**Background**

Coal mines patrol their belt roadways for hot rollers, smoke and gas. Our dealers ask for a rail-mounted inspection robot with a pan-tilt camera head. It hangs on the beam of a carriage that the mine already runs. A floor stand with the same beam comes with it, for charging and service. We are a specialist maker with machining, sheet-metal, welding, paint and electronics shops. Regular suppliers cover castings, plastics, rubber, gears, springs, extrusions and plating.

**Goals**

- Take visible and thermal pictures by the robot's own light. Look all round, any number of turns without unwinding, and from 20° below level to 80° above.
- Pan at 55°/s and tilt at 30°/s, with 8 N·m peak on each axis and 1 kg of payload in reserve at the camera windows.
- Measure methane, carbon monoxide, oxygen and smoke. On a methane alarm, send the warning, then switch off all but the methane sensor within 15 s.
- A stop button on the robot also stops the carriage.
- Run 8 h at 48 W from a 25.6 V battery.
- Two people hang the robot and take it off without lifting gear: 65 kg at most, without the stand.
- A dealer changes the camera head with hand tools while the body stays closed.

**Constraints**

- 100 a year. Pieces made to our drawings cost at most 1,800 dollars a robot, tooling included.
- IEC 60079, group I (mines with firedamp).
- IP54; air from 0 to 40 °C; no exposed leads between body and head.
- The carriage's beam is a level steel tube, 80 mm deep and 60 mm high, free over 600 mm. Fittings may be added to it.
- Robot on stand, with the head moving through its whole range: within 650 mm wide, 600 mm deep and 1,300 mm high.

## Design

**What firedamp forbids**

Group I settles more than any load does. An outer enclosure may hold only 15% of aluminium, magnesium, titanium and zirconium together, so the usual aluminium camera head is out. Battery and computer carry too much energy to be intrinsically safe, so they need flameproof or potted housings. Everything that moves or looks out should run on safe circuits.

I therefore put the computer and the supply and control boards in one flameproof box of S355 plate, 6 mm or thicker, with its lid metal to metal on a ground flame path 25 mm wide. At 10 bar the 266 × 124 mm window loads the lid with 33 kN, or 2.7 kN on each of twelve M6 screws. A terminal chamber above it has 13 glands, and 7 flameproof bushings lead down into the box. The battery is a bought potted pack. Each field line passes a barrier, so slip ring, motors, cameras and sensors get only limited power.

**Where the head goes**

Hung below the body, the head would look up into the body. I put it on top and hang the body in front of the beam. The tilt axis then lies 1,000 mm over the floor on the stand, and the visor sweeps 166 mm above that.

**Keeping the body light**

Two people lift 65 kg at most. I estimate 50 kg for robot and hanger, and adding up the pieces points nearer 57. A resin shell with 6 mm walls weighs about 3.2 kg. In sand-cast steel at 5 mm it would weigh some 17 kg (3.2 × 7.85/1.2 × 5/6), and the robot 64 to 71 kg, close to the limit or over it.

So the torso is poured in glass-filled, antistatic polyurethane, as a housing and a rim bonded in a lap. At 100 a year, moulds for pouring suit the cost aim better than injection tools. All threads in the resin are brass inserts. The covers are ABS, thermoformed from 3 mm sheet. Their 7 mm holes sit on 6 mm screw shoulders, so they can grow with warmth.

Of the heavy parts, the resin carries only the head and its pan unit, about 16 kg. A laser-cut 4 mm steel frame behind it holds box, battery and hanger. A turned steel ring, cast into the neck, lets the six M5 pan screws clamp steel on steel.

**Hanging it from the beam**

Bolting the robot straight to the carriage would mean holding it up while someone finds the holes. Instead two 5 mm cheeks hook over the beam, with 1.5 mm of play front to back, and the beam takes the weight at once. Tapered guides on the beam centre the cheeks within 1 mm. Two bought latch clamps, 3 kN each, draw the hanger against the beam. They don't stop it from lifting, so an M8 screw through each cheek enters a lug on the beam.

Under its beam, the stand is 30 mm square tube and laser-cut plate, welded. With the centre of mass near the pan axis, a forward push of roughly 110 N at head height would tip it. It must therefore be bolted to the floor through its eight 9 mm holes before a robot hangs on it. Eight M8 anchors for concrete come with the stand, 115 mm long, of which rail and plate take up 33.

**Turning the head**

Level is the worst tilt position. I estimate the head at 8.5 kg with its centre 43 mm ahead of the axis: 8.5 × 9.81 × 0.043 = 3.6 N·m. The reserve kilogram at the windows, 126 mm out, adds 1.2. That makes 4.8 N·m at rest, and about 5.5 in motion.

A spur train would waste less, but it needs a brake, with its own power and its own safe line. I take a single-start worm, module 1, on a 60-tooth bronze wheel. Its lead angle of 4.1° is less than the friction angle of about 6° that 40% efficiency implies, so at rest it holds the head without power. Whether it also does on a shaking carriage must be tested before release. At 40% efficiency, 0.21 N·m from a NEMA 17 stepper gives 0.21 × 60 × 0.4 = 5 N·m, and 0.33 N·m gives 8. At 30°/s, 5 N·m asks 5 × 0.52 / 0.4 = 6.5 W from the motor.

The pan axis is upright and lifts nothing. I estimate 0.8 N·m in motion, or 0.8 / (60 × 0.4) = 0.03 N·m from the motor at 550 rpm, so the same drive should serve it at 55°/s.

At 8 N·m the worm's thrust is 8 / 0.030 = 267 N, on a 608 bearing with a static rating of 1.37 kN. Along its axis such a small bearing should take only a quarter to half of that, 340 to 685 N. A hand push of 150 N at 166 mm makes 25 N·m, or 830 N, which is too much for it. On tilt the loaded head's weight can add its 4.8 N·m, which makes (25 + 4.8) / 0.030 = 993 N. So both drives miss the hand push. On both worms a bearing allowed at least 1,100 N along the axis, a tenth more, must replace the 608. Its room has to be worked out, between the wheel on one side and the coupling on the other, and it still needs a load test.

The pan spindle runs in two 6810 bearings held 25 mm apart. The tilt shaft runs in two 6905s with 0.2 mm of end play on the outer rings, so the lock nuts don't squeeze the balls. A milled aluminium case fixes the pan worm's centre distance at 37.1 mm. On tilt, a milled carrier and two dowels do it. Both lie wholly inside, where light alloy is allowed.

**The head's shell**

Camera housing, tilt housing and the two pods are hollow and must be thin, so they are investment castings in 304 with walls of 2 to 2.5 mm. The rest of the shell, the face plate, tilt cover, end caps, bezels and turntable, is turned or milled from S235 and painted. That keeps casting tools to three, for the cost aim. The lamp boards press on thermal pads against the 10 mm face plate, which spreads their heat.

**Leads through an endless axis**

Endless pan needs a slip ring: a 24-way capsule in the hollow spindle. From there the leads pass a plug in the turntable, coil round the tilt shaft inside a printed ASA guard, enter the shaft and leave through the pods. The guard keeps them off the gear.

For service, the head stands on a 34 mm spigot, turned by one dowel and drawn down by three cone-point screws in the turntable's rim. With these loose it lifts off and is unplugged.

**Power and gas**

The pack holds 25.6 × 20 = 512 Wh. Four fifths of that at 48 W lasts 8.5 h. The gas sensors sit behind slots in the front cover, outside the box. The methane contact reaches the controller at once, for the alarm. Two relays in series then cut every rail after 7 to 11 s, and only the methane sensor stays fed. The stop button drops the motor rail, and with it the carriage's travel enable.

**Building it**

The stand, hanger, frame and box are welded and painted first. The pan unit is built and run on the bench, goes up into the neck from inside, and is screwed from above. The complete head is plugged in and lowered onto it. Frame, box, battery and sensors follow, then the covers, with sixteen screws each, and the hanger. For later work in the box, the front cover and the sensor panel come off first, and the box's lid carries no wiring.

**Check against the brief**

- View: met, with endless pan and tilt from 25° down to 90° up. Pictures by the light of the two lamps: to be tested.
- Pan at 55°/s, and 8 N·m peak on each axis: to be tested.
- Tilt at 30°/s: to be tested with the bare head, missed with the 1 kg reserve. That asks about 5.5 N·m in motion, and the drive gives 5 at this speed, so the loaded head must tilt more slowly until the tilt motor gives 0.28 N·m at 300 rpm: 5.5 / (60 × 0.4) = 0.23, and a fifth more because head mass and efficiency are estimates. Whether its barrier and the gearbox have room for such a motor has to be worked out.
- Gases and smoke: a sensor for each, their response behind the cover's filters to be tested. Methane cut-off: 7 to 11 s, to be tested.
- Stop button and carriage: to be tested with the carriage.
- Running time: 8.5 h by calculation, to be tested as the pack ages and at 0 °C, where it gives less. If it falls short, the pack must grow.
- Mass: 50 to 57 kg estimated, met; to be weighed. The tie between the cheeks lies behind the centre of mass, so whoever lifts by it needs the other hand under the chin. Both places can crush fingers, 17 mm over the beam and 12 mm over the stand's deck, so a grip on each cheek takes both hands, and the tie is marked as no handhold. The grips are 20 mm square tube, free from 80 mm behind the centre of mass to 120 mm ahead of it, with 45 mm for the fingers over the saddle. Half the robot, 280 N, makes about 40 MPa in each.
- Head change: met, with three screws and one plug.
- IEC 60079: to be tested and certified, including impact and surface resistance of resin and ABS.
- IP54: to be tested. The cover seals are squeezed from 6 to 4 mm.
- 0 to 40 °C: to be tested at both ends. I expect the LEDs near 85 °C. Once the barrier board passes about 45 °C, an overload shuts its lane until load or supply is removed. In 40 °C air the closed box can get that warm, so its heat has to be worked out.
- No exposed leads between body and head: met.
- Beam: met. The hanger fits the 80 × 60 mm section and takes 564 mm of its length. The carriage's beam needs the same guides, latch catches and lugs as the stand's.
- Size: met, 564 × 530 × 1,166 mm with the head sweeping.
- Cost: not costed. Quotes for pieces and tools have to be set against the 1,800 dollars before release. Poured resin, formed covers, laser-cut plate and only three casting tools serve it.

There is no slip clutch. At a 25 N·m push I estimate 160 MPa in the tilt housing's wall, and the loaded head's 4.8 N·m can add a fifth. That makes about 190 MPa, while cast 304 can yield from 175, so the wall must be thickened there, and that needs a load test.

Not yet in the model that follows, and all holding up its release:

- The worm bearings, for safety.
- The stronger tilt motor, for the brief's tilt speed.
- The tilt housing's thicker wall, for the hand push.
- The fittings for the carriage's beam.

design.py (build123d, millimetres) builds the pieces and their assembly, and ends with product, the parts list, where each made piece names the folder of its shop programs. Its other words: bodies: what moves as one, the first standing still; joins: how the copies of a body hold; joints: a tree, each at 0 in the pose drawn; stops: copies that meet at the end of a range; couples: gears, screws, belts and cables; followers: pushed along until they touch; cables: drawn only; order: each copy with the way it comes from, and how far; show: about six seconds of the product at work; yearly: how many are made in a year; spec: the ratings, loads, sizes and flows of such a product; drives: what moves each axis; tools: tool points with their payload. Part 1 of 4:

FILE: design.py
"""Rail-mounted inspection robot with a pan-tilt camera head, latched to the beam of its stand."""

import functools
from math import acos, asin, atan2, cos, degrees, hypot, pi, radians, sin, sqrt, tan

from build123d import *


# Metric screws: pitch, clearance hole, head diameter, counterbore
SCREW = {3: (0.5, 3.4, 5.5, 6.2), 4: (0.7, 4.5, 7, 8), 5: (0.8, 5.5, 8.5, 9.5), 6: (1, 6.6, 10, 11), 8: (1.25, 9, 13, 15), 10: (1.5, 11, 16, 18), 16: (1.5, 17.5, 24, 26)}
SUNK_HEAD = 2.24  # ISO 10642, times the screw's size
STANDOFF_D, WELD_STANDOFF, WELD_THREAD = 4.2, (10, 12), 8  # clinched, M3; welded on, with a blind M4
LEAD_IN, SLIDE_FIT, PRESS_FIT, GLUE_FIT, FACE_SINK = 0.5, 0.02, 0.04, 0.06, 4.4
EDGE_BREAK = 0.3  # on cut edges that a hand meets, by chamfer mill or tumbling
CAST_WALL, CAST_FILLET = 2.5, 0.7  # of the stainless investment castings; the die rounds their other inside corners alike
COARSE = 1  # over the screw's size, for holes in laser-cut, formed and welded pieces
BONDED_SEAL, BONDED_SEAL_T = {4: (4.1, 7.2), 5: (5.7, 9)}, 1
PANEL_NUT, PANEL_PLAY = {12: (17, 3), 16: (20, 3), 18: (24, 4), 22: (27, 4)}, 0.5  # across flats, height

# ---- Stand: x across, y to the back from the posts' front faces, z up
TUBE, TUBE_WALL, TUBE_R, VENT_D = 30, 2, 3, 4
STAND_W, STAND_FRONT, STAND_BACK = 560, -250, 230
BASE_T, DECK_T, DECK_TOP = 3, 5, 310
DECK_HOLES = [(x, -110) for x in (-110, 110)]  # under the torso; screws in them hold the plate while its edges are broken
RAIL_HOLES, RAIL_HOLE_D = (-185, -21, 92, 180), 9  # for eight M8 anchors, 115 long, which come with the stand and aren't drawn
BEAM_W, BEAM_H, BEAM_WALL, BEAM_R, BEAM_TOP = 80, 60, 2.5, 4, 783
BRACE, BRACE_TOP, BRACE_SLOT, BRACE_SLOT_X, BRACE_SLOT_DROP = 40, 186, (24, 8), 125, 23
BRACE_HOLES, BRACE_HOLE_D, BRACE_PITCH = 31, 4, 15
BRACE_ROW = [((k - BRACE_HOLES // 2) * BRACE_PITCH, BRACE / 2) for k in range(BRACE_HOLES)]
POST_X, RAIL_FRONT, RAIL_TOP, STAND_INSIDE = (STAND_W - TUBE) / 2, STAND_FRONT + TUBE, BASE_T + TUBE, STAND_W - 2 * TUBE
RAIL_L, LEG_L, POST_L = STAND_BACK - RAIL_FRONT, DECK_TOP - DECK_T - BASE_T, BEAM_TOP - BEAM_H - RAIL_TOP
TIE_L, BEAM_L = -RAIL_FRONT, STAND_W - 2 * BASE_T
BASE_HOLES = [(s * POST_X, y) for s in (-1, 1) for y in RAIL_HOLES]

# ---- Hanger and latches, in the stand's frame
CHEEK_X, HANGER_T, CHEEK_LOW, CHEEK_TOP, HOOK_W = 227, 5, 648, 836, 26
SADDLE_FRONT, SADDLE_TOP, SADDLE_LOW, SADDLE_W, SADDLE_T = -85, 791, 712, 50, 5
BAR, BAR_Z = 20, 810
GRIP = (-235, 50)  # front and back end; the centre of mass lies near the pan axis, at -115
HOOK_PLAY, CATCH_T, GUSSET, GUSSET_TOP = 1.5, 8, 45, 742
GUIDE_T, GUIDE_W, GUIDE_PLAY, GUIDE_TAPER, HEEL = 8, 44, 1, (21, 36), (12, 28)
LOCK_AT, LOCK_LUG = (15, -11), (26, 45)  # from the beam's upper back edge
LATCH_X, LATCH_PIVOT = CHEEK_X + HANGER_T + SADDLE_W / 2, (-107, 750)
LATCH_CRANK, LATCH_PAST, LATCH_OPEN = 20, 1, 60  # shut, the trunnion lies past centre
BOW_WIRE, BOW_SPAN, BOW_Y = 5, 24, -18
LATCH_SCREWS = [(x, z) for x in (-16, 16) for z in (721, 733)]
LATCH_WINDOW = (33, 743, 768)  # width, foot and top of the opening for the bow

# ---- Torso: x across, y up from the chin, z forward from the housing's back face
TORSO_AT = (0, -55, 324)
SHIELD = [(55, -2, 10), (73, 13, 8), (173, 16, 25), (219, 432, 28), (100, 486, 25), (77, 513, 10)]  # x, y, corner radius
SEAM, PARTING, DRAFT = 167, 108, 1
HOUSING_WALL, FLANGE_T = 6, 9
LAP_INSET, NECK_LAP_INSET, BOND_LINE = 3.5, 3, 0.1
OPENING = [(152, 34, 20), (194, 416, 20), (66, 486, 20)]
RIB_PROUD, RIB_FRONT, RIB_LOW, RIB_INNER = 3.5, 143, 306, 110
GROOVE_W, GROOVE_FLOOR, GROOVES = 6, 0.3, [130 - 15 * k for k in range(7)]
SEAM_GROOVE, SEAM_GROOVE_W, SEAM_GROOVE_DEPTH = 144, 2, 1.6
NECK_TOP, NECK_FOOT, NECK_ROOF, NECK_EDGE, PAN_Z = 558, 500, 15, 4, 60
NECK_HALF, NECK_FRONT = (68, 72), (126, 149)  # at the top, at the collar
NECK_ROUND, NECK_BLEND, NECK_BLEND_FRONT = 8, [(85, 503), (71, 520, 15), (68, 540), (62, 540), (62, 503)], 134
COVER_SHEET, COVER_WALL, COVER_DRAFT, COVER_EDGE, FRONT_INSET = 3, 2.6, 3, 4.4, 1.5
COVER_GASKET_T, COVER_GAP, FRONT_GASKET, BACK_GASKET = 6, 4, (1, 7), (2, 7.5)  # free, squeezed, and the insets of their edges
COVER_SHOULDER, COVER_HEAD, COVER_HOLE = (6, 4), (9.5, 2), 7  # the screws seat on their shoulders, and the covers are free to grow
COVER_WASHER = (COVER_SHOULDER[0], COVER_HEAD[0], 1.6)  # captive on the shoulder, and squeezed under the head
BOW_R, CREST_Y, CREST_Z = 1760, 196, 220
BAND_RISE, WING_SWEEP = 15, 6
BAND_TOP, BAND_FOOT = (53, 70), (72, 98)  # half widths at chin and collar
PANEL_SINK, PANEL_SLOPE, PANEL = 7, 40, [(118, -20), (140, 206), (240, 240), (240, -20)]
VENT, VENT_R, VENT_STEP, VENTS = [(146, 178), (168, 187), (169, 203), (147, 194)], 1.6, (-3.5, -31), 3
FILTER_AT, FILTER_T, GRILLE_FILTER_D = (155, 160), 3, 76
CHEST_WINDOW, CHEST_WINDOW_Y = (48, 28), 390
GRILLE_Y, GRILLE_D, GRILLE_PITCH, GRILLE_HOLE = 103, 66, 6, 1.5
COVER_SCREWS, COVER_BOSS_D = [(62, 500), (106, 469), (201, 424), (189, 277), (176, 158), (156, 30), (80, 26), (43, 11)], 10
COVER_SCREW_L = 6
UPPER_FITTING, LOWER_FITTING, FITTING_Z = 238, 131, 92
CHARGE_Y, CARRIAGE_Y, SENSOR_THREAD, SWITCH_THREAD = 78, 282, 18, 22  # M18 x 1 and M22 x 1
DRAINS, DRAIN_D, CHIN_PAD, CHIN_Y = [(x, z) for x in (-22, 22) for z in (44, 76)], 6, 90, SHIELD[0][1]
BACK_STANDOFF, BACK_EDGE, BACK_INSET, BOSS_HOLE = 16, 7, 3, 30
BACK_SCREWS = [(40, 495), (110, 461), (194, 423), (187, 312), (178, 226), (167, 132), (155, 36), (46, 18)]
BACK_DEPTH = BACK_STANDOFF + COVER_WALL

# ---- Inside the torso
FRAME_T, FRAME_INSET, FRAME_SCREWS = 4, 8, [(58, 496), (165, 440), (194, 340), (176, 180), (120, 29)]
INSERT_D, INSERT_L = {4: 5, 5: 8}, FLANGE_T  # knurled brass, cast in
HANGER_BOLTS = [(x, y) for x in (-100, 100) for y in (316, 416)]  # rear interface: 4 x M10 on 200 x 100
HANGER_BOSS_D, HANGER_BOSS_H, HANGER_SPIGOT = 24, 17, 16
BATTERY, BATTERY_Y, BATTERY_PLAY, SHELF_W, SHELF_DEPTH = (240, 100, 125), 41, 0.5, 230, 95
SHELF_PAD, SHELF_PAD_AT, SHELF_GAP = (20, 50, 6), (85, 50), 4  # two foam pads under the upper shelf take up the scatter of pack and weldment
SHELVES, SHELF_TAB, SHELF_TAB_X = (BATTERY_Y, BATTERY_Y + BATTERY[1] + SHELF_GAP + FRAME_T), 25, 75
STRAP_Y, STRAP_W, STRAP_T, STRAP_FOOT = 80, 40, 2, 24
PAD_W, PAD_X, PAD_T, PAD_SQUEEZED = 24, 107, 4, 2.7
STRAP_INSIDE = BATTERY[2] + 2 * PAD_SQUEEZED
STRAP_SCREWS = [(s * (BATTERY[0] / 2 + 17), STRAP_Y + y) for s in (-1, 1) for y in (-11, 11)]
BOX_HALF, BOX_LOW, BOX_PARTITION, BOX_TOP, BOX_BACK, BOX_FRONT, BOX_T, BOX_BEND, BOX_PLATE = 139, 166, 296, 400, 6, 100, 6, 10, 8
FLAME_PATH, BOX_FLANGE_T, MAIN_LID_T = 25, 9.6, 7.7  # IEC 60079-1, group I: a flanged joint 25 wide, its gap under 0.5
BOX_FEET, BOX_FOOT_X = (200, 325), 146
LID_T, GASKET_T, GASKET_SQUEEZED, GASKET_W, LID_EDGE, LID_LIMITER = 3, 3, 2, 16, 9, (5.3, 8)
BOX_INSIDE, MAIN_WINDOW = BOX_HALF - BOX_T, (BOX_LOW + BOX_T, BOX_PARTITION)
LID_HALF, MAIN_LID = BOX_INSIDE + FLAME_PATH, (MAIN_WINDOW[0] - FLAME_PATH, MAIN_WINDOW[1] + FLAME_PATH)
TERMINAL_LID = (MAIN_LID[1] + 1, BOX_TOP - BOX_T + FLAME_PATH)
TERMINAL_WINDOW = (TERMINAL_LID[0] + GASKET_W, BOX_TOP - BOX_T)
GLAND_PITCH, GLAND_ROWS, GLAND_THREAD = 13, (PAN_Z, 84), 16  # staggered; M16 x 1.5
GLAND_STEPS = {"battery": -8, "stop": -7, "left obstacle": -2, "methane": -1, "slip ring": 0, "left antenna": 1, "pan motor": 2, "sound": 3, "encoder": 4, "right antenna": 5,
               "carriage": 6, "sensors": 7, "right obstacle": 8}
GLANDS = {name: (k * GLAND_PITCH, GLAND_ROWS[k % 2]) for name, k in GLAND_STEPS.items()}
BUSHING_Z, BUSHING_X = 62, {"battery": -106, "stop": -76, "antennas": -11, "cameras": 19, "methane": 49, "field": 79, "motors": 109}
BUSHINGS = [(x, BUSHING_Z) for x in BUSHING_X.values()]
POWER_TERMINALS, SAFE_TERMINALS = (-98, 28), (39, 142)  # middle, width; IEC 60079-11: 50 apart at least
TERMINALS_Y, TERMINAL_ROWS, TERMINALS_Z, TERMINAL_EAR = 365, 16, (14, 40), 6
TRAY, TRAY_Y, TRAY_T, BOARD_STANDOFF, BOARD_T = (256, 120), 234, 2, 10, 1.6
TRAY_SCREWS = [(x, y) for x in (-118, 118) for y in (-53, 53)]
POWER_BOARD, CONTROL_BOARD, TRIP_BOARD, BARRIER_BOARD, BOARD_HOLE_IN = (84, 110), (76, 64), (76, 52), (62, 116), 4
POWER_AT, CONTROL_AT, TRIP_AT, BARRIER_AT = (-71, 0), (11, 27), (11, -33), (82, 0)
POWER_PLUGS = {"stop": (-5, 48), "barrier": (34, 12), "control": (34, -10), "computer": (34, -30), "supply": (22, -47)}
CONTROL_PLUGS = {"barrier": (18, 22), "computer": (-31, 0), "supply": (0, -26)}
TRIP_PLUGS = {"battery": (-22, 19), "barrier": (20, 19), "out": (-32, -6)}
BARRIER_PLUGS = {"supply": (-26, 35), "control": (-26, 0), "sound": (-26, -22), "trip": (-26, -41), "motors": (27, 41), "field": (27, -4), "methane": (27, -41)}
PILLAR, COMPUTER_DECK_T, COMPUTER_DECK = (7, 45, 8), 3, [(124, -59, 4), (124, 59, 4), (110, 59, 4), (100, 36, 6)]  # pillar: across flats, height, thread
COMPUTER, COMPUTER_AT, COMPUTER_HOLES = (130, 80, 32), (-14, -8), [(x, y) for x in (-72, 72) for y in (-30, 30)]
LINE_BARRIER, LINE_BARRIER_AT, LINE_BARRIER_HOLES = (30, 56, 28), (105, -8), [(0, -35), (0, 35)]
EAR_T, GAP_PAD = 2, (80, 50, 4.5)
SENSOR_PANEL = [(170, 58, 4), (174, 96, 4), (165, 130, 8), (167, 174, 4), (184, 184, 4), (186, 214, 4), (126, 214, 4), (126, 146, 6)]
SENSOR_PANEL_T, SENSOR_PANEL_SCREWS = 3, [(163, 72), (178, 203)]
GAS_SENSORS, GAS_THREAD = [(144, 128), (149, 184)], 16  # M16 x 1
ANTENNA_AT, MICROPHONE_AT, STUD_THREAD, SPEAKER_EARS = (92, 90), (58, 132), 12, 43  # M12 x 1

# ---- Worm drive of both joints: x along the wheel's axis, y from the wheel to the worm, z along the worm
MODULE, TEETH, WORM_D, WORM_HALF, BACKLASH, PRESSURE_ANGLE = 1, 60, 14, 11, 0.06, 20
LEAD_ANGLE = degrees(asin(MODULE / WORM_D))
WORM_LEAD, WHEEL_D, WORM_GAP = round(pi * MODULE / cos(radians(LEAD_ANGLE)), 2), TEETH * MODULE / cos(radians(LEAD_ANGLE)), 37.1
WHEEL_HALF, WHEEL_BORE, HUB_D, HUB_END, MAGNET_RING = 5, 30, 46, 20, (42, 54, 4)
KEY_W, KEY_H, KEY_SEAT, KEY_WAY, WHEEL_KEY_L, POD_KEY_L = 8, 7, 4, 3.3, 20, 12  # DIN 6885 A
WHEEL_OUTSIDE = 63
THRUST_BEARING, TIP_BEARING, THRUST_WASHER = (8, 22, 7), (5, 11, 5), (16, 22, 1.2)  # 608, 685, DIN 988
THRUST_JOURNAL, TIP_JOURNAL, THRUST_SEAT, TIP_SEAT, DRILL_POINT = 8.005, 5.004, 22.01, 11.01, 118  # k5 and H7: the outer rings slide in, and the tip's floats
THRUST_Z, TIP_Z, WORM_END, WORM_NECK, WORM_ROOM = -29, 13, -41, 11, 17
CARRIER_HALF, CARRIER_BODY, CARRIER_FLANGE, MOTOR_Z = 21, 14, 5, -54
COUPLING_D, COUPLING_Z, COUPLING_SCREWS, COUPLING_WINDOW = 16, (-51, -33), (-47.5, -36.5), 6
MOTOR_SIDE, MOTOR_L, MOTOR_SINK, MOTOR_SHAFT, MOTOR_DRIVER, MOTOR_SOCKET = 42, 40, 5, (5, 12), (32, 32), (0, -29, -22)
MOTOR_PILOT, MOTOR_HOLES = 21.98, [(x, y) for x in (-15.5, 15.5) for y in (-15.5, 15.5)]  # NEMA 17
CARRIER_SCREWS, CARRIER_DOWELS, DOWEL_IN = [(2, 4), (8, -35)], [(1.5, 12), (-2, -36)], 6  # y, z
READ_HEAD_SCREWS, READ_HEAD_T, READ_HEAD_SOCKET = [(0, -6), (0, 6)], 3.5, (26.5, -6.5, -10)
WORM_CLIP, THRUST_CLIP = (7.6, 0.8, 1.5, 3.2), (23, 1, 2.5, 4.2)  # DIN 471 and 472: groove diameter, thickness, width of the back and of the lugs
CLIP_PLAY = 0.1

# ---- Pan unit: z up from the top of the neck
PAN_BODY_D, PAN_SPIGOT_D, PAN_PILOT, PAN_TOP, PAN_SEAT_Z, PAN_SCREW_PCD = 96, 74, (72, 3), 2, -NECK_ROOF, 87
NECK_RING_D, NECK_RING_WAIST, NECK_RING_FLATS, NECK_RING_PLAY = 102, (96, -10.5, -4.5), 98, 0.15
PAN_BEARING, PAN_SEAL, PAN_CLIP = (50, 65, 7), (55, 68, 8), (61.6, 66.2, 1.5)  # 6810, DIN 3760, SB 65
PAN_BEARING_TOP, PAN_SPACER, PAN_SHOULDER, PAN_COLLAR = -11, 25, 4, 15
PAN_BEARING_LOW = PAN_BEARING_TOP - 2 * PAN_BEARING[2] - PAN_SPACER
PAN_WHEEL_Z = PAN_BEARING_LOW - PAN_COLLAR - HUB_END
PAN_FLOOR, PAN_END = PAN_WHEEL_Z - CARRIER_HALF, PAN_WHEEL_Z - WHEEL_HALF - 10
CASE_BORE, CASE_END, CASE_SCREW_PCD, CASE_SCREW_TURNS, CASE_GRIP, LEAD_HOLE = 66, 26, 82, (-135, -65, 65, 135), 12, 6
CASE_PILOT_DEPTH = PAN_PILOT[1] + 0.4  # the pilot stays off the floor, so that the case seats on its top face only
DRIVE_PLATE_T, DRIVE_PLATE_SCREWS = 5, [(0, 41), (-41, 0), (0, -41), (52, -32), (52, 18)]
SLIP_RING, SLIP_RING_PCD, SLIP_STUB, SLIP_LUG, SLIP_KEYWAY = (15.6, 30), 24, (7.9, 9), (2.4, 7.6), (3, 8.2)  # lug and keyway: width, reach
SPINDLE_BORE, SPINDLE_LAND, SPIGOT_D, SPIGOT_TOP, SPIGOT_O_RING, SPIGOT_GAP = 17, 12.5, 34, 12.5, (22, 1.5), 1.15
VEE_D, VEE_W, VEE_Z, HEAD_DOWEL, HEAD_DOWEL_AT, HEAD_DOWEL_IN = 30, 1.5, 7.2, (4, 16), (-22.5, 0), 7.5
DOWEL_SLOT = (HEAD_DOWEL[0] + 0.4, HEAD_DOWEL[0] + 2 * SLIDE_FIT)  # along the radius, and across: the spigot centres the head, and the dowel only turns it
NECK_SCREW, NECK_SCREW_TIP, NECK_SCREW_Z, NECK_SCREW_TURNS = (5, 16), 1.2, 7.5, (0, 120, 240)  # above the vee, so that they draw the head down
PILOT_D, PILOT_L, PILOT_O_RING, PILOT_GAP, CABLE_WAY = 40, 3, (36, 2), 1.6, 21
TABLE_D, TABLE_GAP, TABLE_RECESS, TABLE_TOP = 90, 1, (82, 3), 12
TABLE_SCREWS = [(x, y) for x in (-29, 29) for y in (-19, 19)]

# ---- Tilt gearbox: x along the tilt axis, y to the back, z up
TILT_HEIGHT, PAN_POSE, TILT_DOWN, TILT_UP, TILT_OVER = 118, -13, 25, 90, 3
BARREL_R, GEARBOX_HALF, GEARBOX_COVER_T, GEARBOX_WALL, GEARBOX_CORNER = 54, 42, 8, 4, 8.5
GEARBOX_FLANGE, GEARBOX_LUG, GEARBOX_RIBS = 4, (9, 15), (45, 122, 170, 225)  # lug: width, depth; ribs: degrees about the axis
COLUMN, COLUMN_ROOM, COLUMN_FOOT, COLUMN_FLOOR = (-24, 70), (-14, 60.5), TABLE_TOP - TILT_HEIGHT, -97.5
TILT_BEARING, TILT_SEAL, TILT_BEARING_X, TILT_LIP = (25, 42, 9), (30, 42, 5), 27, (38, 1.5)  # 6905, DIN 3760
TILT_END_PLAY = 0.2  # of the outer rings, so that the lock nuts clamp the inner rings only
TILT_COVER_GAP = 0.8  # over the turntable, so that the dowels alone place the cover
GEARBOX_BOSSES = [(48 * cos(radians(a)), 48 * sin(radians(a))) for a in (58, 122, 186)]
GEARBOX_SCREWS, GEARBOX_DOWELS = GEARBOX_BOSSES + [(-19, -80), (65, -34), (65, -88)], [(-19, -62), (65, -61)]
STOP_R, STOP_PIN, STOP_SLOT = 40, (5, 14), (6.4, 6)
GUARD_D, GUARD_AT, GUARD_X, GUARD_WALL, GUARD_HOLE, GUARD_NOTCH = 72, (-5.5, 1.5), -9, 1.6, 39, 33
GUARD_SCREWS, GUARD_BOSS_D, GUARD_THREAD, GUARD_THROAT = [(10, 37), (11, -34)], 8, 9.5, (16, -48)  # throat: width, lower end
GUARD_NEST = (2, 0.3)  # depth, play
TONGUE_W, CABLE_TIE, CABLE_TIE_Z = 7, (2.5, 1), -59
SHAFT_BORE, SHAFT_HALF, SHAFT_COLLAR, SHAFT_CABLE_X, CABLE_HOLE, SHAFT_CLIP = 12, 68, (36, 3), -16, 10, (28.6, 1.5, 3.5, 5)

# ---- Head: x along the tilt axis, y up, z along the line of sight
POD_FROM, POD_TO, POD_WEB, POD_BORE = 43, 149, 16, 90.4
POD_SCREWS, POD_CABLE, POD_RECESS = (88, 124), 106, (42, 2)
POD_FLOOR, POD_HUB, POD_RAIL, STOP_BOSS = 3, 38, 15, (10, 13)
SLEEVE_FLANGE, SLEEVE_O_RING, SLEEVE_GAP = (41, 1.45), (35, 1.5), 1.15
CAP_D, CAP_H, CAP_ROUND = 100, 17, 6
CAP_THREAD, CAP_PITCH, CAP_SPIGOT, CAP_SEAL, CAP_PINS = 92, 1.5, 13, (89.5, 93.4, 3), 30
OVAL_HALF, OVAL_HIGH, OVAL_TIP = 143, 62, 38
HOOD_HALF, HOOD_R, HOOD_BACK, HOOD_GAP, THROAT = 89, 60, 4, 1.5, (51, 67)
FACE_Z, FACE_T, RIM_WALL = 116, 10, 3.5
LEDGE, HEAD_WALL, HEAD_PAD_Z, FACE_GASKET, FACE_LIMITER = 3.8, 2, 58, (3, 2), (4.3, 6)
LEDGE_T, HEAD_ROOM_Z, FACE_BOSS_L, SLED_FOOT, FACE_POCKET = 3, 20, 15, 16, (7.5, 4.5)  # pocket: depth, corner radius
CROWN_Z, CROWN_R, CROWN_TOP, BROW_Z, BROW_CUSP = 84, 44, 65, 154, (55, 128)
EYE_X, EYE_D, BEZEL_D, BEZEL_H, BEZEL_MOUTH, BEZEL_SINK = 52, 74, 96, 10, 83, 1
WINDOW, WINDOW_SEAT, WINDOW_O_RING, BEZEL_PCD, WINDOW_RING_T = (80, 4), (81, 7.2), (76, 2), 89, 3
SCREW_O_RING, SCREW_O_RING_SEAT = (3.5, 1), (5.7, 0.78)
LAMP_X, LAMP_D, LAMP_H, LAMP_MOUTH = 113, 24, 5, 15
LAMP_BORE, LAMP_LENS, LAMP_BOARD, LAMP_PAD, LAMP_SCREWS, FACE_THREAD = 20, (16, 2), (22, 36), (18, 0.5), (-14, 14), 7
FACE_SCREWS = [(x, y) for x in (-105, 105) for y in (-30, 30)]
FACE_BOSS, GASKET_EAR, BOSS_ROOT = 9, 13, 12
SLED_T, SLED_Y, SLED_SCREWS, CAMERA_BACK, CAMERA_SCREWS = 3, -22, (-37, -46), -42, [(-9, -30), (9, -30)]


# ---------------------------------------------------------------- features

def outline(corners, inset=0):
    """A polygon whose corners (x, y, radius) are rounded, drawn inward by inset."""
    turning = sum(a[0] * b[1] - a[1] * b[0] for a, b in zip(corners, [*corners[1:], corners[0]]))
    with BuildSketch() as sketch:
        Polygon(*[c[:2] for c in corners[::1 if turning > 0 else -1]], align=None)
        for x, y, *radius in corners:
            if any(radius):
                fillet(sketch.vertices().sort_by_distance((x, y))[0], radius[0])
        if inset:
            offset(amount=-inset, kind=Kind.INTERSECTION)
    return sketch.sketch


def oblong(x, y, radius=0):
    return outline([(x[0], y[0], radius), (x[1], y[0], radius), (x[1], y[1], radius), (x[0], y[1], radius)])


def span(size, middle=0):
    return middle - size / 2, middle + size / 2


def mirrored(half):
    return [*half, *[(-x, *rest) for x, *rest in reversed(half)]]


def circle_of(diameter, count, first=0, about=(0, 0)):
    turns = [radians(first + 360 * k / count) for k in range(count)]
    return [(about[0] + diameter / 2 * cos(a), about[1] + diameter / 2 * sin(a)) for a in turns]


def prism(sketch, low, high, plane=Plane.XY, mode=Mode.ADD, taper=0):
    extrude(plane.offset(low) * sketch, high - low, dir=plane.z_dir, taper=taper, mode=mode)


def spun(section, plane=Plane.XY, mode=Mode.ADD):
    """Revolves a half section of corners (r, z, radius) about the plane's normal."""
    revolve(plane.location * (Plane.XZ * outline(section)), Axis(plane.origin, plane.z_dir), mode=mode)


def stepped(*lengths):
    """One side of a half section, from lengths (diameter, from z, to z, chamfer at from, chamfer at to); a bore's chamfers are negative."""
    corners = []
    for d, a, b, *breaks in lengths:
        (first, last), way = (*breaks, 0, 0)[:2], 1 if b > a else -1
        corners += [(d / 2 - first, a), (d / 2, a + way * abs(first))] if first else [(d / 2, a)]
        corners += [(d / 2, b - way * abs(last)), (d / 2 - last, b)] if last else [(d / 2, b)]
    return corners


def ring_section(inside, outside, length, edge=0.3):
    return stepped((outside, 0, length, edge, edge)) + stepped((inside, length, 0, -edge, -edge))


def rod(d, low, high, places=((0, 0),), plane=Plane.XY, mode=Mode.ADD):
    with Locations(plane.offset((low + high) / 2)), Locations(*places):
        Cylinder(d / 2, abs(high - low), mode=mode)


def bore(d, low, high, places=((0, 0),), plane=Plane.XY):
    rod(d, low, high, places, plane, Mode.SUBTRACT)


def block(x, y, z, mode=Mode.ADD):
    with Locations((sum(x) / 2, sum(y) / 2, sum(z) / 2)):
        Box(*(abs(b - a) for a, b in (x, y, z)), mode=mode)


def hexagon(flats):
    return outline(circle_of(flats / cos(pi / 6), 6))


def tapped(size, depth, plane, places=((0, 0),)):
    """Blind threads into the face on that plane, drilled three pitches deeper."""
    pitch = SCREW[size][0]
    bore(size, -depth, 0, places, plane)
    bore(size - pitch, -depth - 3 * pitch, 0, places, plane)


def counterbored(size, sink, depth, plane, places):
    bore(SCREW[size][3], -sink, 0, places, plane)
    bore(SCREW[size][1], -depth, 0, places, plane)


def countersunk(size, depth, plane, places):
    head, shank = SUNK_HEAD * size / 2 + 0.05, SCREW[size][1] / 2
    with Locations(plane), Locations(*places):
        Cone(shank, head, head - shank, align=(Align.CENTER, Align.CENTER, Align.MAX), mode=Mode.SUBTRACT)
    bore(2 * shank, -depth, 0, places, plane)


def key_outline(length):
    with BuildSketch() as key:
        SlotOverall(length, KEY_W)
    return key.sketch


def key_seat(length, middle, shaft_d, plane):
    """A closed seat for a parallel key, sunk from the plane's normal; the key lies along the plane's x."""
    prism(Pos(middle, 0) * key_outline(length), shaft_d / 2 - KEY_SEAT, shaft_d / 2 + 1, plane, Mode.SUBTRACT)


def bent(line, thickness, radius):
    """The section of sheet that is folded square along a centre line."""
    ways = [(Vector(b) - Vector(a)).normalized() for a, b in zip(line, line[1:])]
    sides = []
    for side in (1, -1):
        out = [Vector(-w.Y, w.X) * side * thickness / 2 for w in ways]
        radii = [0, *(radius + thickness * (a.cross(b).Z * side < 0) for a, b in zip(ways, ways[1:])), 0]
        shifts = [out[0], *(a + b for a, b in zip(out, out[1:])), out[-1]]
        sides += [(p[0] + s.X, p[1] + s.Y, r) for p, s, r in zip(line, shifts, radii)][::side]
    return outline(sides)


def facing(origin, normal, x_dir):
    return Plane(origin, x_dir=x_dir, z_dir=normal)


def below(z):
    """The plane of a face at height z that looks down; x runs as before, y is reversed."""
    return facing((0, 0, z), (0, 0, -1), (1, 0, 0))


def left_face(x):
    """The plane of a face that looks toward -x; its x is the piece's y, its y is the piece's -z."""
    return facing((x, 0, 0), (-1, 0, 0), (0, 1, 0))


def flipped(places):
    return [(a, -b) for a, b in places]


# ---------------------------------------------------------------- stand

def tube(length, w=TUBE, h=TUBE, wall=TUBE_WALL, radius=TUBE_R, vent=True):
    with BuildPart() as piece:
        with BuildSketch():
            RectangleRounded(w, h, radius)
            RectangleRounded(w - 2 * wall, h - 2 * wall, radius - wall, mode=Mode.SUBTRACT)
        extrude(amount=length)
        if vent:
            bore(VENT_D, h / 2 - wall - 1, h / 2, [(0, length / 2)], Plane.XZ)  # vent for welding
    return piece.part


def make_stand_base():
    with BuildPart() as plate:
        prism(oblong(span(STAND_W), (STAND_FRONT, STAND_BACK), 2), 0, BASE_T)
        bore(RAIL_HOLE_D, 0, BASE_T, BASE_HOLES)
    return plate.part


def make_stand_rail():
    with BuildPart() as rail:
        add(tube(RAIL_L, vent=False))
        bore(RAIL_HOLE_D, -TUBE, TUBE, [(0, y - RAIL_FRONT) for y in RAIL_HOLES], Plane.XZ)
    return rail.part


def make_stand_leg():
    return tube(LEG_L)


def make_stand_post():
    return tube(POST_L)


def make_stand_tie():
    return tube(TIE_L)


def make_stand_cross_tube():
    return tube(STAND_INSIDE)


def make_stand_beam():
    return tube(BEAM_L, BEAM_W, BEAM_H, BEAM_WALL, BEAM_R)


def make_beam_cap():
    with BuildPart() as cap:
        prism(oblong(span(BEAM_W), span(BEAM_H), BEAM_R), 0, BASE_T)
    return cap.part


def make_stand_brace():
    with BuildPart() as brace:
        prism(bent([(BASE_T / 2, -BRACE), (BASE_T / 2, -BASE_T / 2), (BRACE, -BASE_T / 2)], BASE_T, BASE_T), *span(STAND_INSIDE), Plane.YZ)
        with BuildSketch(Plane.XZ):
            with Locations([(s * BRACE_SLOT_X, -BRACE_SLOT_DROP) for s in (-1, 1)]):
                SlotOverall(*BRACE_SLOT)
        extrude(amount=-BASE_T, mode=Mode.SUBTRACT)
        bore(BRACE_HOLE_D, -BASE_T, 0, BRACE_ROW)
    return brace.part


def make_stand_deck():
    with BuildPart() as deck:
        prism(outline(mirrored([(STAND_W / 2, STAND_FRONT, 3), (STAND_W / 2, 0), (STAND_INSIDE / 2, 0), (STAND_INSIDE / 2, TUBE)])), 0, DECK_T)
        bore(6 + COARSE, 0, DECK_T, DECK_HOLES)
    return deck.part


BOW_Z = LATCH_PIVOT[1] - LATCH_PAST


def make_latch_catch():
    """x runs to the back from the beam's face, y up from the bow."""
    tooth, seat = BOW_Y - BOW_WIRE / 2, -BOW_WIRE / 2
    with BuildPart() as catch:
        prism(outline([(0, -22), (0, seat), (tooth, seat, 1), (tooth, 5, 2), (tooth - 9, 5, 3), (tooth - 9, -18, 4)]), 0, CATCH_T)
    return catch.part


def make_hanger_guide():
    """Its taper centres a cheek, and its foot takes the cheek's heel. x runs outward from its guiding edge, y up from the beam's top."""
    low = CHEEK_LOW - BEAM_TOP + 2
    with BuildPart() as guide:
        prism(outline([(-GUIDE_W, 0, 3), (-GUIDE_W, -BEAM_H - 15, 10), (-GUIDE_W / 2, low, 6), (HEEL[0], low, 3), (HEEL[0], low + HEEL[1], 3), (0, low + HEEL[1], 4), (0, -GUIDE_TAPER[1], 10), (-GUIDE_TAPER[0], 0, 3)]), 0, GUIDE_T)
    return guide.part


def make_lock_lug():
    """The lock screw stands in its hole, so that the hanger can't lift. x runs to the back from the beam, y up from the beam's top."""
    with BuildPart() as lug:
        prism(outline([(0, 0), (0, -LOCK_LUG[1]), (6, -LOCK_LUG[1], 2), (LOCK_LUG[0], 2 * LOCK_AT[1], 6), (LOCK_LUG[0], 0, 6)]), 0, GUIDE_T)
        bore(8 + COARSE, 0, GUIDE_T, [LOCK_AT])
    return lug.part


# ---------------------------------------------------------------- hanger

LOCK_SCREW_AT = (BEAM_W + LOCK_AT[0], LOCK_AT[1])


def make_hanger_cheek():
    """Its slot drops over the 80 x 60 beam of a carriage or of the stand. x is the stand's y, y the height over the beam's top."""
    low, top, saddle, back = CHEEK_LOW - BEAM_TOP, CHEEK_TOP - BEAM_TOP, SADDLE_TOP - BEAM_TOP, BEAM_W + HOOK_PLAY
    with BuildPart() as cheek:
        prism(outline([(SADDLE_FRONT + 20, low, 6), (-GUIDE_T, low, 6), (-GUIDE_T, -BEAM_H - 12, 10), (0, -BEAM_H, 6), (0, 0, 2), (back, 0, 2), (back, -18), (back + 4, -24),
                       (back + HOOK_W, -24, 6), (back + HOOK_W, -2, 6), (58, top, 8), (-15, top, 8), (-35, saddle, 8), (SADDLE_FRONT, saddle, 8), (SADDLE_FRONT, low + 25, 10)]), 0, HANGER_T)
        bore(8, 0, HANGER_T, [LOCK_SCREW_AT])
    return cheek.part


def make_hanger_saddle():
    """Its origin is the middle of its upper front edge."""
    width, foot, top = LATCH_WINDOW
    with BuildPart() as saddle:
        prism(bent([(SADDLE_T / 2, SADDLE_LOW - SADDLE_TOP), (SADDLE_T / 2, -SADDLE_T / 2), (BEAM_W - SADDLE_FRONT, -SADDLE_T / 2)], SADDLE_T, SADDLE_T), *span(SADDLE_W), Plane.YZ)
        prism(oblong(span(width), (foot - SADDLE_TOP, top - SADDLE_TOP), 2), -SADDLE_T, 0, Plane.XZ, Mode.SUBTRACT)
        bore(5, -SADDLE_T, 0, [(x, z - SADDLE_TOP) for x, z in LATCH_SCREWS], Plane.XZ)
    return saddle.part


def make_saddle_gusset():
    """Takes the latch's pull from the saddle into the cheek. Its origin is the corner between the two."""
    with BuildPart() as gusset:
        prism(outline([(5, 0), (SADDLE_W - 2, 0), (SADDLE_W - 2, 8), (8, GUSSET), (0, GUSSET), (0, 5)]), 0, HANGER_T)
    return gusset.part


def make_hanger_tie():
    return tube(2 * CHEEK_X, BAR, BAR)


def make_cheek_grip():
    """Stands on the cheek's upper edge, and takes both hands of one person."""
    return tube(GRIP[1] - GRIP[0], BAR, BAR)


def make_grip_cap():
    with BuildPart() as cap:
        prism(oblong(span(BAR), span(BAR), TUBE_R), 0, BASE_T)
    return cap.part


def make_hanger_plate():
    """x and y are the torso's."""
    low, top = CHEEK_LOW + 4 - TORSO_AT[2], BEAM_TOP - 42 - TORSO_AT[2]
    (_, first), (_, second) = HANGER_BOLTS[:2]
    with BuildPart() as plate:
        prism(outline(mirrored([(122, first - 20, 10), (150, low, 10), (CHEEK_X, low), (CHEEK_X, top), (150, top, 10), (122, second + 20, 10)])), 0, HANGER_T)
        prism(oblong(span(130), (first + 18, second - 18), 15), 0, HANGER_T, mode=Mode.SUBTRACT)
        bore(SCREW[10][1], 0, HANGER_T, HANGER_BOLTS)
    return plate.part


# Latch clamp, bought. Its four parts have their origin at the pivot.
LATCH_FACE = SADDLE_FRONT - LATCH_PIVOT[0]


def make_latch_base():
    holes = [(x, z - LATCH_PIVOT[1]) for x, z in LATCH_SCREWS]
    with BuildPart() as base:
        prism(oblong(span(44), (-35, -11), 3), -LATCH_FACE, 3 - LATCH_FACE, Plane.XZ)
        prism(outline([(LATCH_FACE - 1, -33), (LATCH_FACE - 1, -11), (6, 6, 5), (-6, 6, 5), (-6, -12), (-16, -22), (-16, -29), (6, -33)]), -4, 4, Plane.YZ)
        rod(5, -9.5, 9.5, plane=Plane.YZ)
        bore(SCREW[5][1], -LATCH_FACE, 3 - LATCH_FACE, holes, Plane.XZ)
    return base.part


def make_latch_lever():
    with BuildPart() as lever:
        prism(outline([(6, -6, 5), (6, 7, 5), (-28, 7, 6), (-28, -12), (-23, -30), (-12, -30), (-10, -8)]), -8.5, 8.5, Plane.YZ)
        prism(outline([(8, 9), (-30, 9), (-30, -9), (-16, -22), (-16, -32), (8, -32)]), -4.2, 4.2, Plane.YZ, Mode.SUBTRACT)
        prism(outline(mirrored([(4, -100), (4, -36), (10, -29), (10, -16)])), 17, 22, Plane.XZ)
        bore(5.1, -9, 9, plane=Plane.YZ)
        bore(10.1, -9, 9, [(-LATCH_CRANK, -LATCH_PAST)], Plane.YZ)
    return lever.part


def make_latch_grip():
    with BuildPart() as grip:
        prism(outline(mirrored([(10, -106, 4), (10, -52, 8), (6, -41, 2)])), 14, 25, Plane.XZ)
        fillet(grip.faces().filter_by(Axis.Y).edges(), 1.8)
        block(span(8 - PRESS_FIT), span(5 - PRESS_FIT, -19.5), (-100, -40), Mode.SUBTRACT)
    return grip.part


def make_latch_bow():
    reach, legs = BOW_Y - LATCH_PIVOT[0], [(s * BOW_SPAN / 2, -LATCH_PAST) for s in (-1, 1)]
    with BuildPart() as bow:
        with BuildLine(Plane.XY.offset(-LATCH_PAST)) as wire:
            FilletPolyline((-BOW_SPAN / 2, -LATCH_CRANK - 12), (-BOW_SPAN / 2, reach), (BOW_SPAN / 2, reach), (BOW_SPAN / 2, -LATCH_CRANK - 12), radius=7)
        with BuildSketch(Plane(wire.line @ 0, z_dir=wire.line % 0)):
            Circle(BOW_WIRE / 2)
        sweep()
        rod(10, -19, 19, [(-LATCH_CRANK, -LATCH_PAST)], Plane.YZ)
        for x, z in legs:
            prism(Pos(x + 0.6 * x / abs(x), z) * (Rot(Z=30) * hexagon(7.5)), LATCH_CRANK + 4, LATCH_CRANK + 9, Plane.XZ)
    return bow.part


# ---------------------------------------------------------------- covers

def shield(inset=0):
    return outline(mirrored(SHIELD), inset)


def along(pair, y):
    """A half width of the centre band at height y."""
    return pair[0] + (pair[1] - pair[0]) * y / SHIELD[-1][1]


def chest_height(x, y):
    z, foot = CREST_Z - (y - CREST_Y) ** 2 / (2 * BOW_R), along(BAND_FOOT, y)
    sunk = abs(x) > PANEL[1][0] and y < PANEL[1][1]
    return z if abs(x) < foot - 2 else z - BAND_RISE - (abs(x) - foot) * tan(radians(WING_SWEEP)) - PANEL_SINK * sunk


def chest_spot(x, y, inset=0):
    """The plane that touches the front cover at x, y, or lies inset under it."""
    normal = Vector(chest_height(x - 0.5, y) - chest_height(x + 0.5, y), chest_height(x, y - 0.5) - chest_height(x, y + 0.5), 1).normalized()
    return facing(Vector(x, y, chest_height(x, y)) - normal * inset, normal, Vector(0, 1, 0).cross(normal))


def chest_loft(inset, sink):
    sections, wide = [], 280
    for y in (-30, 255, 540):
        z, foot = chest_height(0, y) - sink, along(BAND_FOOT, y)
        wing = z - BAND_RISE - (wide - foot) * tan(radians(WING_SWEEP))
        sections.append(Plane.XZ.offset(-y) * outline(mirrored([(wide, PARTING), (wide, wing), (foot, z - BAND_RISE, 6), (along(BAND_TOP, y), z, 8)]), inset))
    return Solid.make_loft([s.wire() for s in sections])


@functools.cache
def chest(inset=0):
    """The front cover's form: bowed wings, a raised band and two sunk panels."""
    floor = chest_spot(150, 110, 6)
    corners = [tuple(floor.to_local_coords(Vector(x, y, floor.origin.Z)))[:2] for x, y in PANEL]
    with BuildPart() as scoop:
        prism(outline(corners, 3 - inset / cos(radians(PANEL_SLOPE))), 0, 25, floor, taper=-PANEL_SLOPE)
        mirror(about=Plane.YZ)
        add(chest_loft(inset, PANEL_SINK), mode=Mode.SUBTRACT)
    with BuildPart() as form:
        prism(shield(FRONT_INSET + inset - 10 * tan(radians(COVER_DRAFT))), SEAM - 10, CREST_Z + 5, taper=COVER_DRAFT)
        add(chest_loft(inset, 0), mode=Mode.INTERSECT)
        add(scoop.part, mode=Mode.SUBTRACT)
        front = {e for f in form.faces() if f.normal_at().Z > 0.3 for e in f.edges()}
        skirt = {e for f in form.faces() if abs(f.normal_at().Z) < 0.3 for e in f.edges()}
        fillet([e for e in form.edges() if e in front and e in skirt], COVER_EDGE - inset)
    return form.part


def vents():
    right = [[(x + k * VENT_STEP[0], y + k * VENT_STEP[1], VENT_R) for x, y in VENT] for k in range(VENTS)]
    return [outline([(s * x, y, r) for x, y, r in corners]) for s in (1, -1) for corners in right]


def chest_window():
    return oblong(span(CHEST_WINDOW[0]), span(CHEST_WINDOW[1], CHEST_WINDOW_Y), VENT_R)


def grille():
    row, n = GRILLE_PITCH * sin(radians(60)), round(GRILLE_D / GRILLE_PITCH)
    spots = [((i + j % 2 / 2) * GRILLE_PITCH, j * row) for j in range(-n, n + 1) for i in range(-n, n + 1)]
    return [(x, GRILLE_Y + y) for x, y in spots if hypot(x, y) < GRILLE_D / 2 - 1]


def make_front_cover():
    with BuildPart() as openings:
        for sketch in [*vents(), chest_window()]:
            prism(sketch, SEAM + 10, CREST_Z + 1)
        rod(GRILLE_HOLE, CREST_Z - 12, CREST_Z + 1, grille())
        with Locations([chest_spot(x, y, COVER_WALL / 2) for x, y in mirrored(COVER_SCREWS)]):
            Cylinder(COVER_HOLE / 2, COVER_WALL + 1)
        block(span(500), (-20, 540), (SEAM - 20, SEAM + COVER_GAP))
    with BuildPart() as cover:
        add(chest())
        add([openings.part, chest(COVER_WALL)], mode=Mode.SUBTRACT)
    return cover.part


def back_form(inset=0, past=0):
    with BuildPart() as form:
        prism(shield(BACK_INSET + inset - past * tan(radians(COVER_DRAFT))), -past, BACK_DEPTH - inset, taper=COVER_DRAFT)
        fillet(form.faces().sort_by(Axis.Z)[-1].edges(), BACK_EDGE - inset)
    return form.part


def make_back_cover():
    with BuildPart() as cover:
        add(back_form())
        add(back_form(COVER_WALL, 1), mode=Mode.SUBTRACT)
        split(bisect_by=Plane.XY.offset(COVER_GAP))
        bore(COVER_HOLE, BACK_STANDOFF - 1, BACK_DEPTH, mirrored(BACK_SCREWS))
        bore(BOSS_HOLE, BACK_STANDOFF - 1, BACK_DEPTH, HANGER_BOLTS)
    return cover.part


def make_vent_filter():
    with BuildPart() as pad:
        prism(outline([(-19, -49, 2), (10, -49, 2), (19, 49, 2), (-11, 49, 2)]), 0, FILTER_T)
    return pad.part


def make_grille_filter():
    with BuildPart() as pad:
        rod(GRILLE_FILTER_D, 0, FILTER_T)
    return pad.part

def cover_gasket(insets, bosses=()):
    """It sticks to the housing's face, and the cover's rim squeezes it by a third. It is drawn free, as far into the one as into the other."""
    with BuildPart() as gasket:
        prism(shield(insets[0]), 0, COVER_GASKET_T)
        prism(shield(insets[1]), 0, COVER_GASKET_T, mode=Mode.SUBTRACT)
        if bosses:
            bore(COVER_BOSS_D + 3, 0, COVER_GASKET_T, bosses)
    return gasket.part


def make_front_gasket():
    return cover_gasket(FRONT_GASKET, mirrored(COVER_SCREWS))


def make_back_gasket():
    return cover_gasket(BACK_GASKET)


# ---------------------------------------------------------------- torso housing

def drafted(sketch, low, high):
    """A prism that is widest at the parting."""
    extrude(Plane.XY.offset(PARTING) * sketch, high - PARTING, dir=(0, 0, 1), taper=DRAFT)
    extrude(Plane.XY.offset(PARTING) * sketch, PARTING - low, dir=(0, 0, -1), taper=DRAFT)


def neck(inset, back, top):
    """The neck, from the shoulders up to top; it narrows upward and its front slopes."""
    sections, lean = [], tan(radians(DRAFT))
    for y in (NECK_FOOT, top):
        part = (NECK_TOP - y) / (NECK_TOP - SHIELD[-1][1])
        half, front = (pair[0] + (pair[1] - pair[0]) * part - inset for pair in (NECK_HALF, NECK_FRONT))
        corners = [(half - (PARTING - back) * lean, back), (half, PARTING), (half - (front - PARTING) * lean, front, NECK_EDGE)]
        sections.append(Plane.XZ.offset(-y) * outline(mirrored(corners)))
    return Solid.make_loft([s.wire() for s in sections], ruled=True)


def neck_edge(side):
    """Stands across a top edge of the neck, where its round runs out into the flank; x points outward."""
    lean = tan(radians(DRAFT))
    return facing((side * (NECK_HALF[0] + 1), NECK_TOP, PARTING), (lean, 0, side), (side, 0, -lean))


def rib_band():
    """The raised band over one shoulder."""
    with BuildSketch() as band:
        add(shield(-RIB_PROUD))
        add(outline([(RIB_INNER - 14, 455), (195, RIB_LOW), (250, RIB_LOW + 12), (250, 520), (RIB_INNER + 16, 520)]), mode=Mode.INTERSECT)
    return band.sketch


def cover_boss(x, y):
    seat = chest_spot(x, y, COVER_WALL)
    high = seat.origin.Z - SEAM + 3
    with BuildPart() as boss:
        with Locations((seat.origin.X, seat.origin.Y, SEAM - 1)):
            Cone(COVER_BOSS_D / 2 + high * tan(radians(1.5 * DRAFT)), COVER_BOSS_D / 2, high, align=(Align.CENTER, Align.CENTER, Align.MIN))
        split(bisect_by=seat, keep=Keep.BOTTOM)
    return boss.part


def housing_body():
    """The casting's outside, with the pad under its chin and the bosses that carry the front cover."""
    with BuildPart() as body:
        drafted(oblong(span(CHIN_PAD), (CHIN_Y - 4, CHIN_Y + 5)), FLANGE_T, SEAM)
        split(bisect_by=Plane.XZ.offset(-CHIN_Y), keep=Keep.BOTTOM)
        drafted(rib_band(), 0, RIB_FRONT)
        drafted(outline(NECK_BLEND), 0, NECK_BLEND_FRONT)
        mirror(about=Plane.YZ)
        drafted(shield(), 0, SEAM)
        add([neck(0, 0, NECK_TOP), *(cover_boss(x, y) for x, y in mirrored(COVER_SCREWS))])
    return body.part


def housing_room():
    """The room inside the casting, and its openings front and back."""
    with BuildPart() as room:
        drafted(shield(HOUSING_WALL), FLANGE_T, SEAM - FLANGE_T)
        fillet(room.faces().filter_by(Axis.Z).edges(), 3)
        add(neck(HOUSING_WALL, FLANGE_T + 1, NECK_TOP - NECK_ROOF))
        drafted(outline(mirrored(OPENING)), -1, SEAM + 1)
    return room.part


def flank(side, y, z=FITTING_Z):
    """The plane of the housing's side wall at height y; its x points up the wall."""
    (x0, y0, _), (x1, y1, _) = SHIELD[2:4]
    up = Vector(side * (x1 - x0), y1 - y0).normalized()
    out, lean = Vector(side * up.Y, -abs(up.X)), tan(radians(DRAFT)) * (z < PARTING)
    return facing(Vector(side * x0, y0, z) + up * ((y - y0) / up.Y) - out * (PARTING - z) * lean, out - Vector(0, 0, lean), up)


def chin(x, z):
    return facing((x, CHIN_Y, z), (0, -1, 0), (1, 0, 0))


NECK_FACE, PAN_SCREWS = facing((0, NECK_TOP, PAN_Z), (0, 1, 0), (1, 0, 0)), circle_of(PAN_SCREW_PCD, 6)
FITTINGS = [(-1, UPPER_FITTING, SENSOR_THREAD), (1, UPPER_FITTING, SENSOR_THREAD), (-1, LOWER_FITTING, SWITCH_THREAD), (1, LOWER_FITTING, SWITCH_THREAD),
            (1, CHARGE_Y, SENSOR_THREAD), (1, CARRIAGE_Y, SENSOR_THREAD)]
INSERT_SEATS = {4: [chest_spot(x, y, COVER_WALL) for x, y in mirrored(COVER_SCREWS)] + [Plane((x, y, SEAM)) for x, y in mirrored(SENSOR_PANEL_SCREWS)],
                5: [below(0).shift_origin((x, y, 0)) for x, y in mirrored(FRAME_SCREWS)]}


def inserts(size):
    return [seat.offset(-INSERT_L).location * make_tube_part(size, INSERT_D[size], INSERT_L) for seat in INSERT_SEATS[size]]


def neck_ring_section():
    _, low, high = NECK_RING_WAIST
    return stepped((NECK_RING_D, PAN_SEAT_Z, low), NECK_RING_WAIST, (NECK_RING_D, high, 0)) + stepped((PAN_SPIGOT_D, 0, PAN_SEAT_Z, -EDGE_BREAK, -LEAD_IN))


def neck_ring_body():
    with BuildPart() as ring:
        spun(neck_ring_section())
        for side in (-1, 1):
            block(span(NECK_RING_D), (side * NECK_RING_FLATS / 2, side * NECK_RING_D), (PAN_SEAT_Z, NECK_RING_WAIST[1]), Mode.SUBTRACT)
    return ring.part


def make_neck_ring():
    """Cast into the neck, where its waist and its flats key it. It seats the pan housing, so that the pan screws clamp only steel."""
    with BuildPart() as ring:
        add(neck_ring_body())
        countersunk(5, -PAN_SEAT_Z, Plane.XY, PAN_SCREWS)
    return ring.part


@functools.cache
def torso_shell():
    """Housing and rim as one; all their threads are inserts."""
    with BuildSketch() as groove:
        add([oblong((s * (RIB_INNER - 5), s * 250), (RIB_LOW - 10, 495)) for s in (-1, 1)])
        add(shield(-GROOVE_FLOOR), mode=Mode.SUBTRACT)
    with BuildSketch() as corner:
        Rectangle(2 * NECK_ROUND, 2 * NECK_ROUND)
        with Locations((-NECK_ROUND, -NECK_ROUND)):
            Circle(NECK_ROUND, mode=Mode.SUBTRACT)
    with BuildPart() as cuts:
        for z in GROOVES:
            prism(groove.sketch, *span(GROOVE_W, z))
        for side in (-1, 1):
            wall = flank(side, SHIELD[2][1], SEAM_GROOVE + SEAM_GROOVE_W / 2)
            prism(oblong((-20, 450), span(SEAM_GROOVE_W)), -SEAM_GROOVE_DEPTH, 5, wall)
            prism(corner.sketch, -SEAM, SEAM, neck_edge(side))
    with BuildPart() as cast_in:
        add(NECK_FACE.location * neck_ring_body())
        rod(PAN_SCREW_PCD, PAN_SEAT_Z - 1, 1, plane=NECK_FACE)
        for size, seats in INSERT_SEATS.items():
            for plane in seats:
                rod(INSERT_D[size], -INSERT_L, 1, plane=plane)
    with BuildPart() as shell:
        add(housing_body())
        add([housing_room(), cuts.part, cast_in.part], mode=Mode.SUBTRACT)
    return shell.part


def rim_share(play):
    """What belongs to the rim: all before the seam, and a tapered tongue that laps the housing's wall from inside, back to the parting."""
    top, slope = NECK_TOP - NECK_ROOF - play, (NECK_HALF[1] - NECK_HALF[0]) / (NECK_TOP - SHIELD[-1][1])
    with BuildPart() as share:
        prism(outline(mirrored([(NECK_HALF[0] + (NECK_TOP - y) * slope - NECK_LAP_INSET - play, y) for y in (NECK_FOOT, top)])), PARTING, SEAM_GROOVE + 1)
        chamfer(share.faces().sort_by(Axis.Z)[0].edges(), 2 * LEAD_IN)
        prism(shield(LAP_INSET + play), PARTING, SEAM_GROOVE + 1, taper=-DRAFT)
        block(span(500), (-20, NECK_TOP), (SEAM_GROOVE, CREST_Z))
    return share.part


def torso_casting():
    with BuildPart() as casting:
        add(torso_shell())
        add(rim_share(0), mode=Mode.SUBTRACT)
    return casting.part


def make_torso_housing():
    """It carries the head from the neck ring to the frame in one piece."""
    with BuildPart() as holes:
        for side, y, thread in FITTINGS:
            rod(thread + PANEL_PLAY, -HOUSING_WALL - 1, 1, plane=flank(side, y))
        for x, z in DRAINS:
            rod(DRAIN_D, -HOUSING_WALL - 3, 1, plane=chin(x, z))
    with BuildPart() as housing:
        add(torso_casting())
        add(holes.part, mode=Mode.SUBTRACT)
    return housing.part


def make_torso_rim():
    """It is bonded into the housing at the seam, and carries the front cover and the sensor panel."""
    with BuildPart() as rim:
        add(torso_shell())
        add(rim_share(BOND_LINE), mode=Mode.INTERSECT)
    return rim.part


# ---------------------------------------------------------------- inside the torso

def make_inner_frame():
    with BuildPart() as frame:
        prism(shield(FRAME_INSET), 0, FRAME_T)
        for window in (oblong(span(120), (400, 474), 15), oblong(span(200), (218, 292), 15), oblong(span(190), (62, 122), 15)):
            prism(window, 0, FRAME_T, mode=Mode.SUBTRACT)
        for x, y in mirrored([(SHELF_TAB_X, y) for y in SHELVES]):
            block(span(SHELF_TAB + 0.6, x), span(FRAME_T + 0.6, y - FRAME_T / 2), (0, FRAME_T), Mode.SUBTRACT)
        bore(5 + COARSE, 0, FRAME_T, mirrored(FRAME_SCREWS))
        bore(HANGER_SPIGOT + 0.6, 0, FRAME_T, HANGER_BOLTS)
        bore(6 + COARSE, 0, FRAME_T, [(s * BOX_FOOT_X, y) for s in (-1, 1) for y in BOX_FEET])
        bore(4, 0, FRAME_T, STRAP_SCREWS)
    return frame.part


def hanger_boss_section(thread=10):
    return stepped((HANGER_SPIGOT, 0.5 - FRAME_T, 0, LEAD_IN), (HANGER_BOSS_D, 0, HANGER_BOSS_H, 0, LEAD_IN)) + stepped((thread, HANGER_BOSS_H, 0.5 - FRAME_T))


def make_hanger_boss():
    with BuildPart() as boss:
        spun(hanger_boss_section())
    return boss.part


def make_battery_shelf():
    """Its tabs stand in the frame's slots and are welded from behind, so that no bead meets the battery."""
    with BuildPart() as shelf:
        for side in (-1, 1):
            block(span(SHELF_TAB, side * SHELF_TAB_X), (1 - FRAME_T, 0), (0, FRAME_T))
        prism(outline(mirrored([(SHELF_W / 2, 0), (SHELF_W / 2 - 15, SHELF_DEPTH, 10)])), 0, FRAME_T)
        prism(oblong(span(140), (25, SHELF_DEPTH - 25), 15), 0, FRAME_T, mode=Mode.SUBTRACT)
    return shelf.part


def make_battery_strap():
    side, front = BATTERY[0] / 2 + BATTERY_PLAY + STRAP_T / 2, STRAP_INSIDE + STRAP_T / 2
    with BuildPart() as strap:
        prism(bent(mirrored([(side + STRAP_FOOT, STRAP_T / 2), (side, STRAP_T / 2), (side, front)]), STRAP_T, STRAP_T), *span(STRAP_W), Plane.XZ)
        bore(4 + COARSE, 0, STRAP_T, [(x, y - STRAP_Y) for x, y in STRAP_SCREWS])
    return strap.part


def make_battery_pad():
    with BuildPart() as pad:
        prism(oblong(span(PAD_W), span(STRAP_W - 4), 3), 0, PAD_T)
    return pad.part


def make_shelf_pad():
    with BuildPart() as pad:
        prism(oblong(span(SHELF_PAD[0]), span(SHELF_PAD[1]), 3), 0, SHELF_PAD[2])
    return pad.part


TERMINAL_EARS = [(x, TERMINALS_Y) for middle, width in (POWER_TERMINALS, SAFE_TERMINALS) for x in span(width + 2 * TERMINAL_EAR, middle)]
BOX_STANDOFFS = [(x, TRAY_Y + y) for x, y in TRAY_SCREWS] + TERMINAL_EARS


def make_box_body():
    """The room below the partition is flameproof, for 10 bar, and no hole but the bushings' passes its walls; above it lies the terminal chamber."""
    side = BOX_HALF - BOX_T / 2
    with BuildPart() as body:
        prism(bent(mirrored([(side, BOX_FRONT - BOX_BACK), (side, BOX_T / 2)]), BOX_T, BOX_BEND), -BOX_TOP, -BOX_LOW, Plane.XZ)
    return body.part


def box_wall(thickness, threads):
    """A plate that is welded across the box's body; its y is the torso's z."""
    with BuildPart() as wall:
        prism(outline(mirrored([(BOX_INSIDE, BOX_BACK + BOX_T, BOX_BEND), (BOX_INSIDE, BOX_FRONT)])), 0, thickness)
        if threads:
            bore(GLAND_THREAD, 0, thickness, threads)
    return wall.part


def make_box_floor():
    return box_wall(BOX_T, [])


def make_box_partition():
    return box_wall(BOX_PLATE, BUSHINGS)


def make_gland_plate():
    return box_wall(BOX_T, GLANDS.values())


def make_box_foot():
    with BuildPart() as foot:
        prism(oblong(span(2 * BOX_FOOT_X + 20), span(20), 4), 0, BOX_BACK)
        bore(6, 0, BOX_BACK, [(s * BOX_FOOT_X, 0) for s in (-1, 1)])
    return foot.part
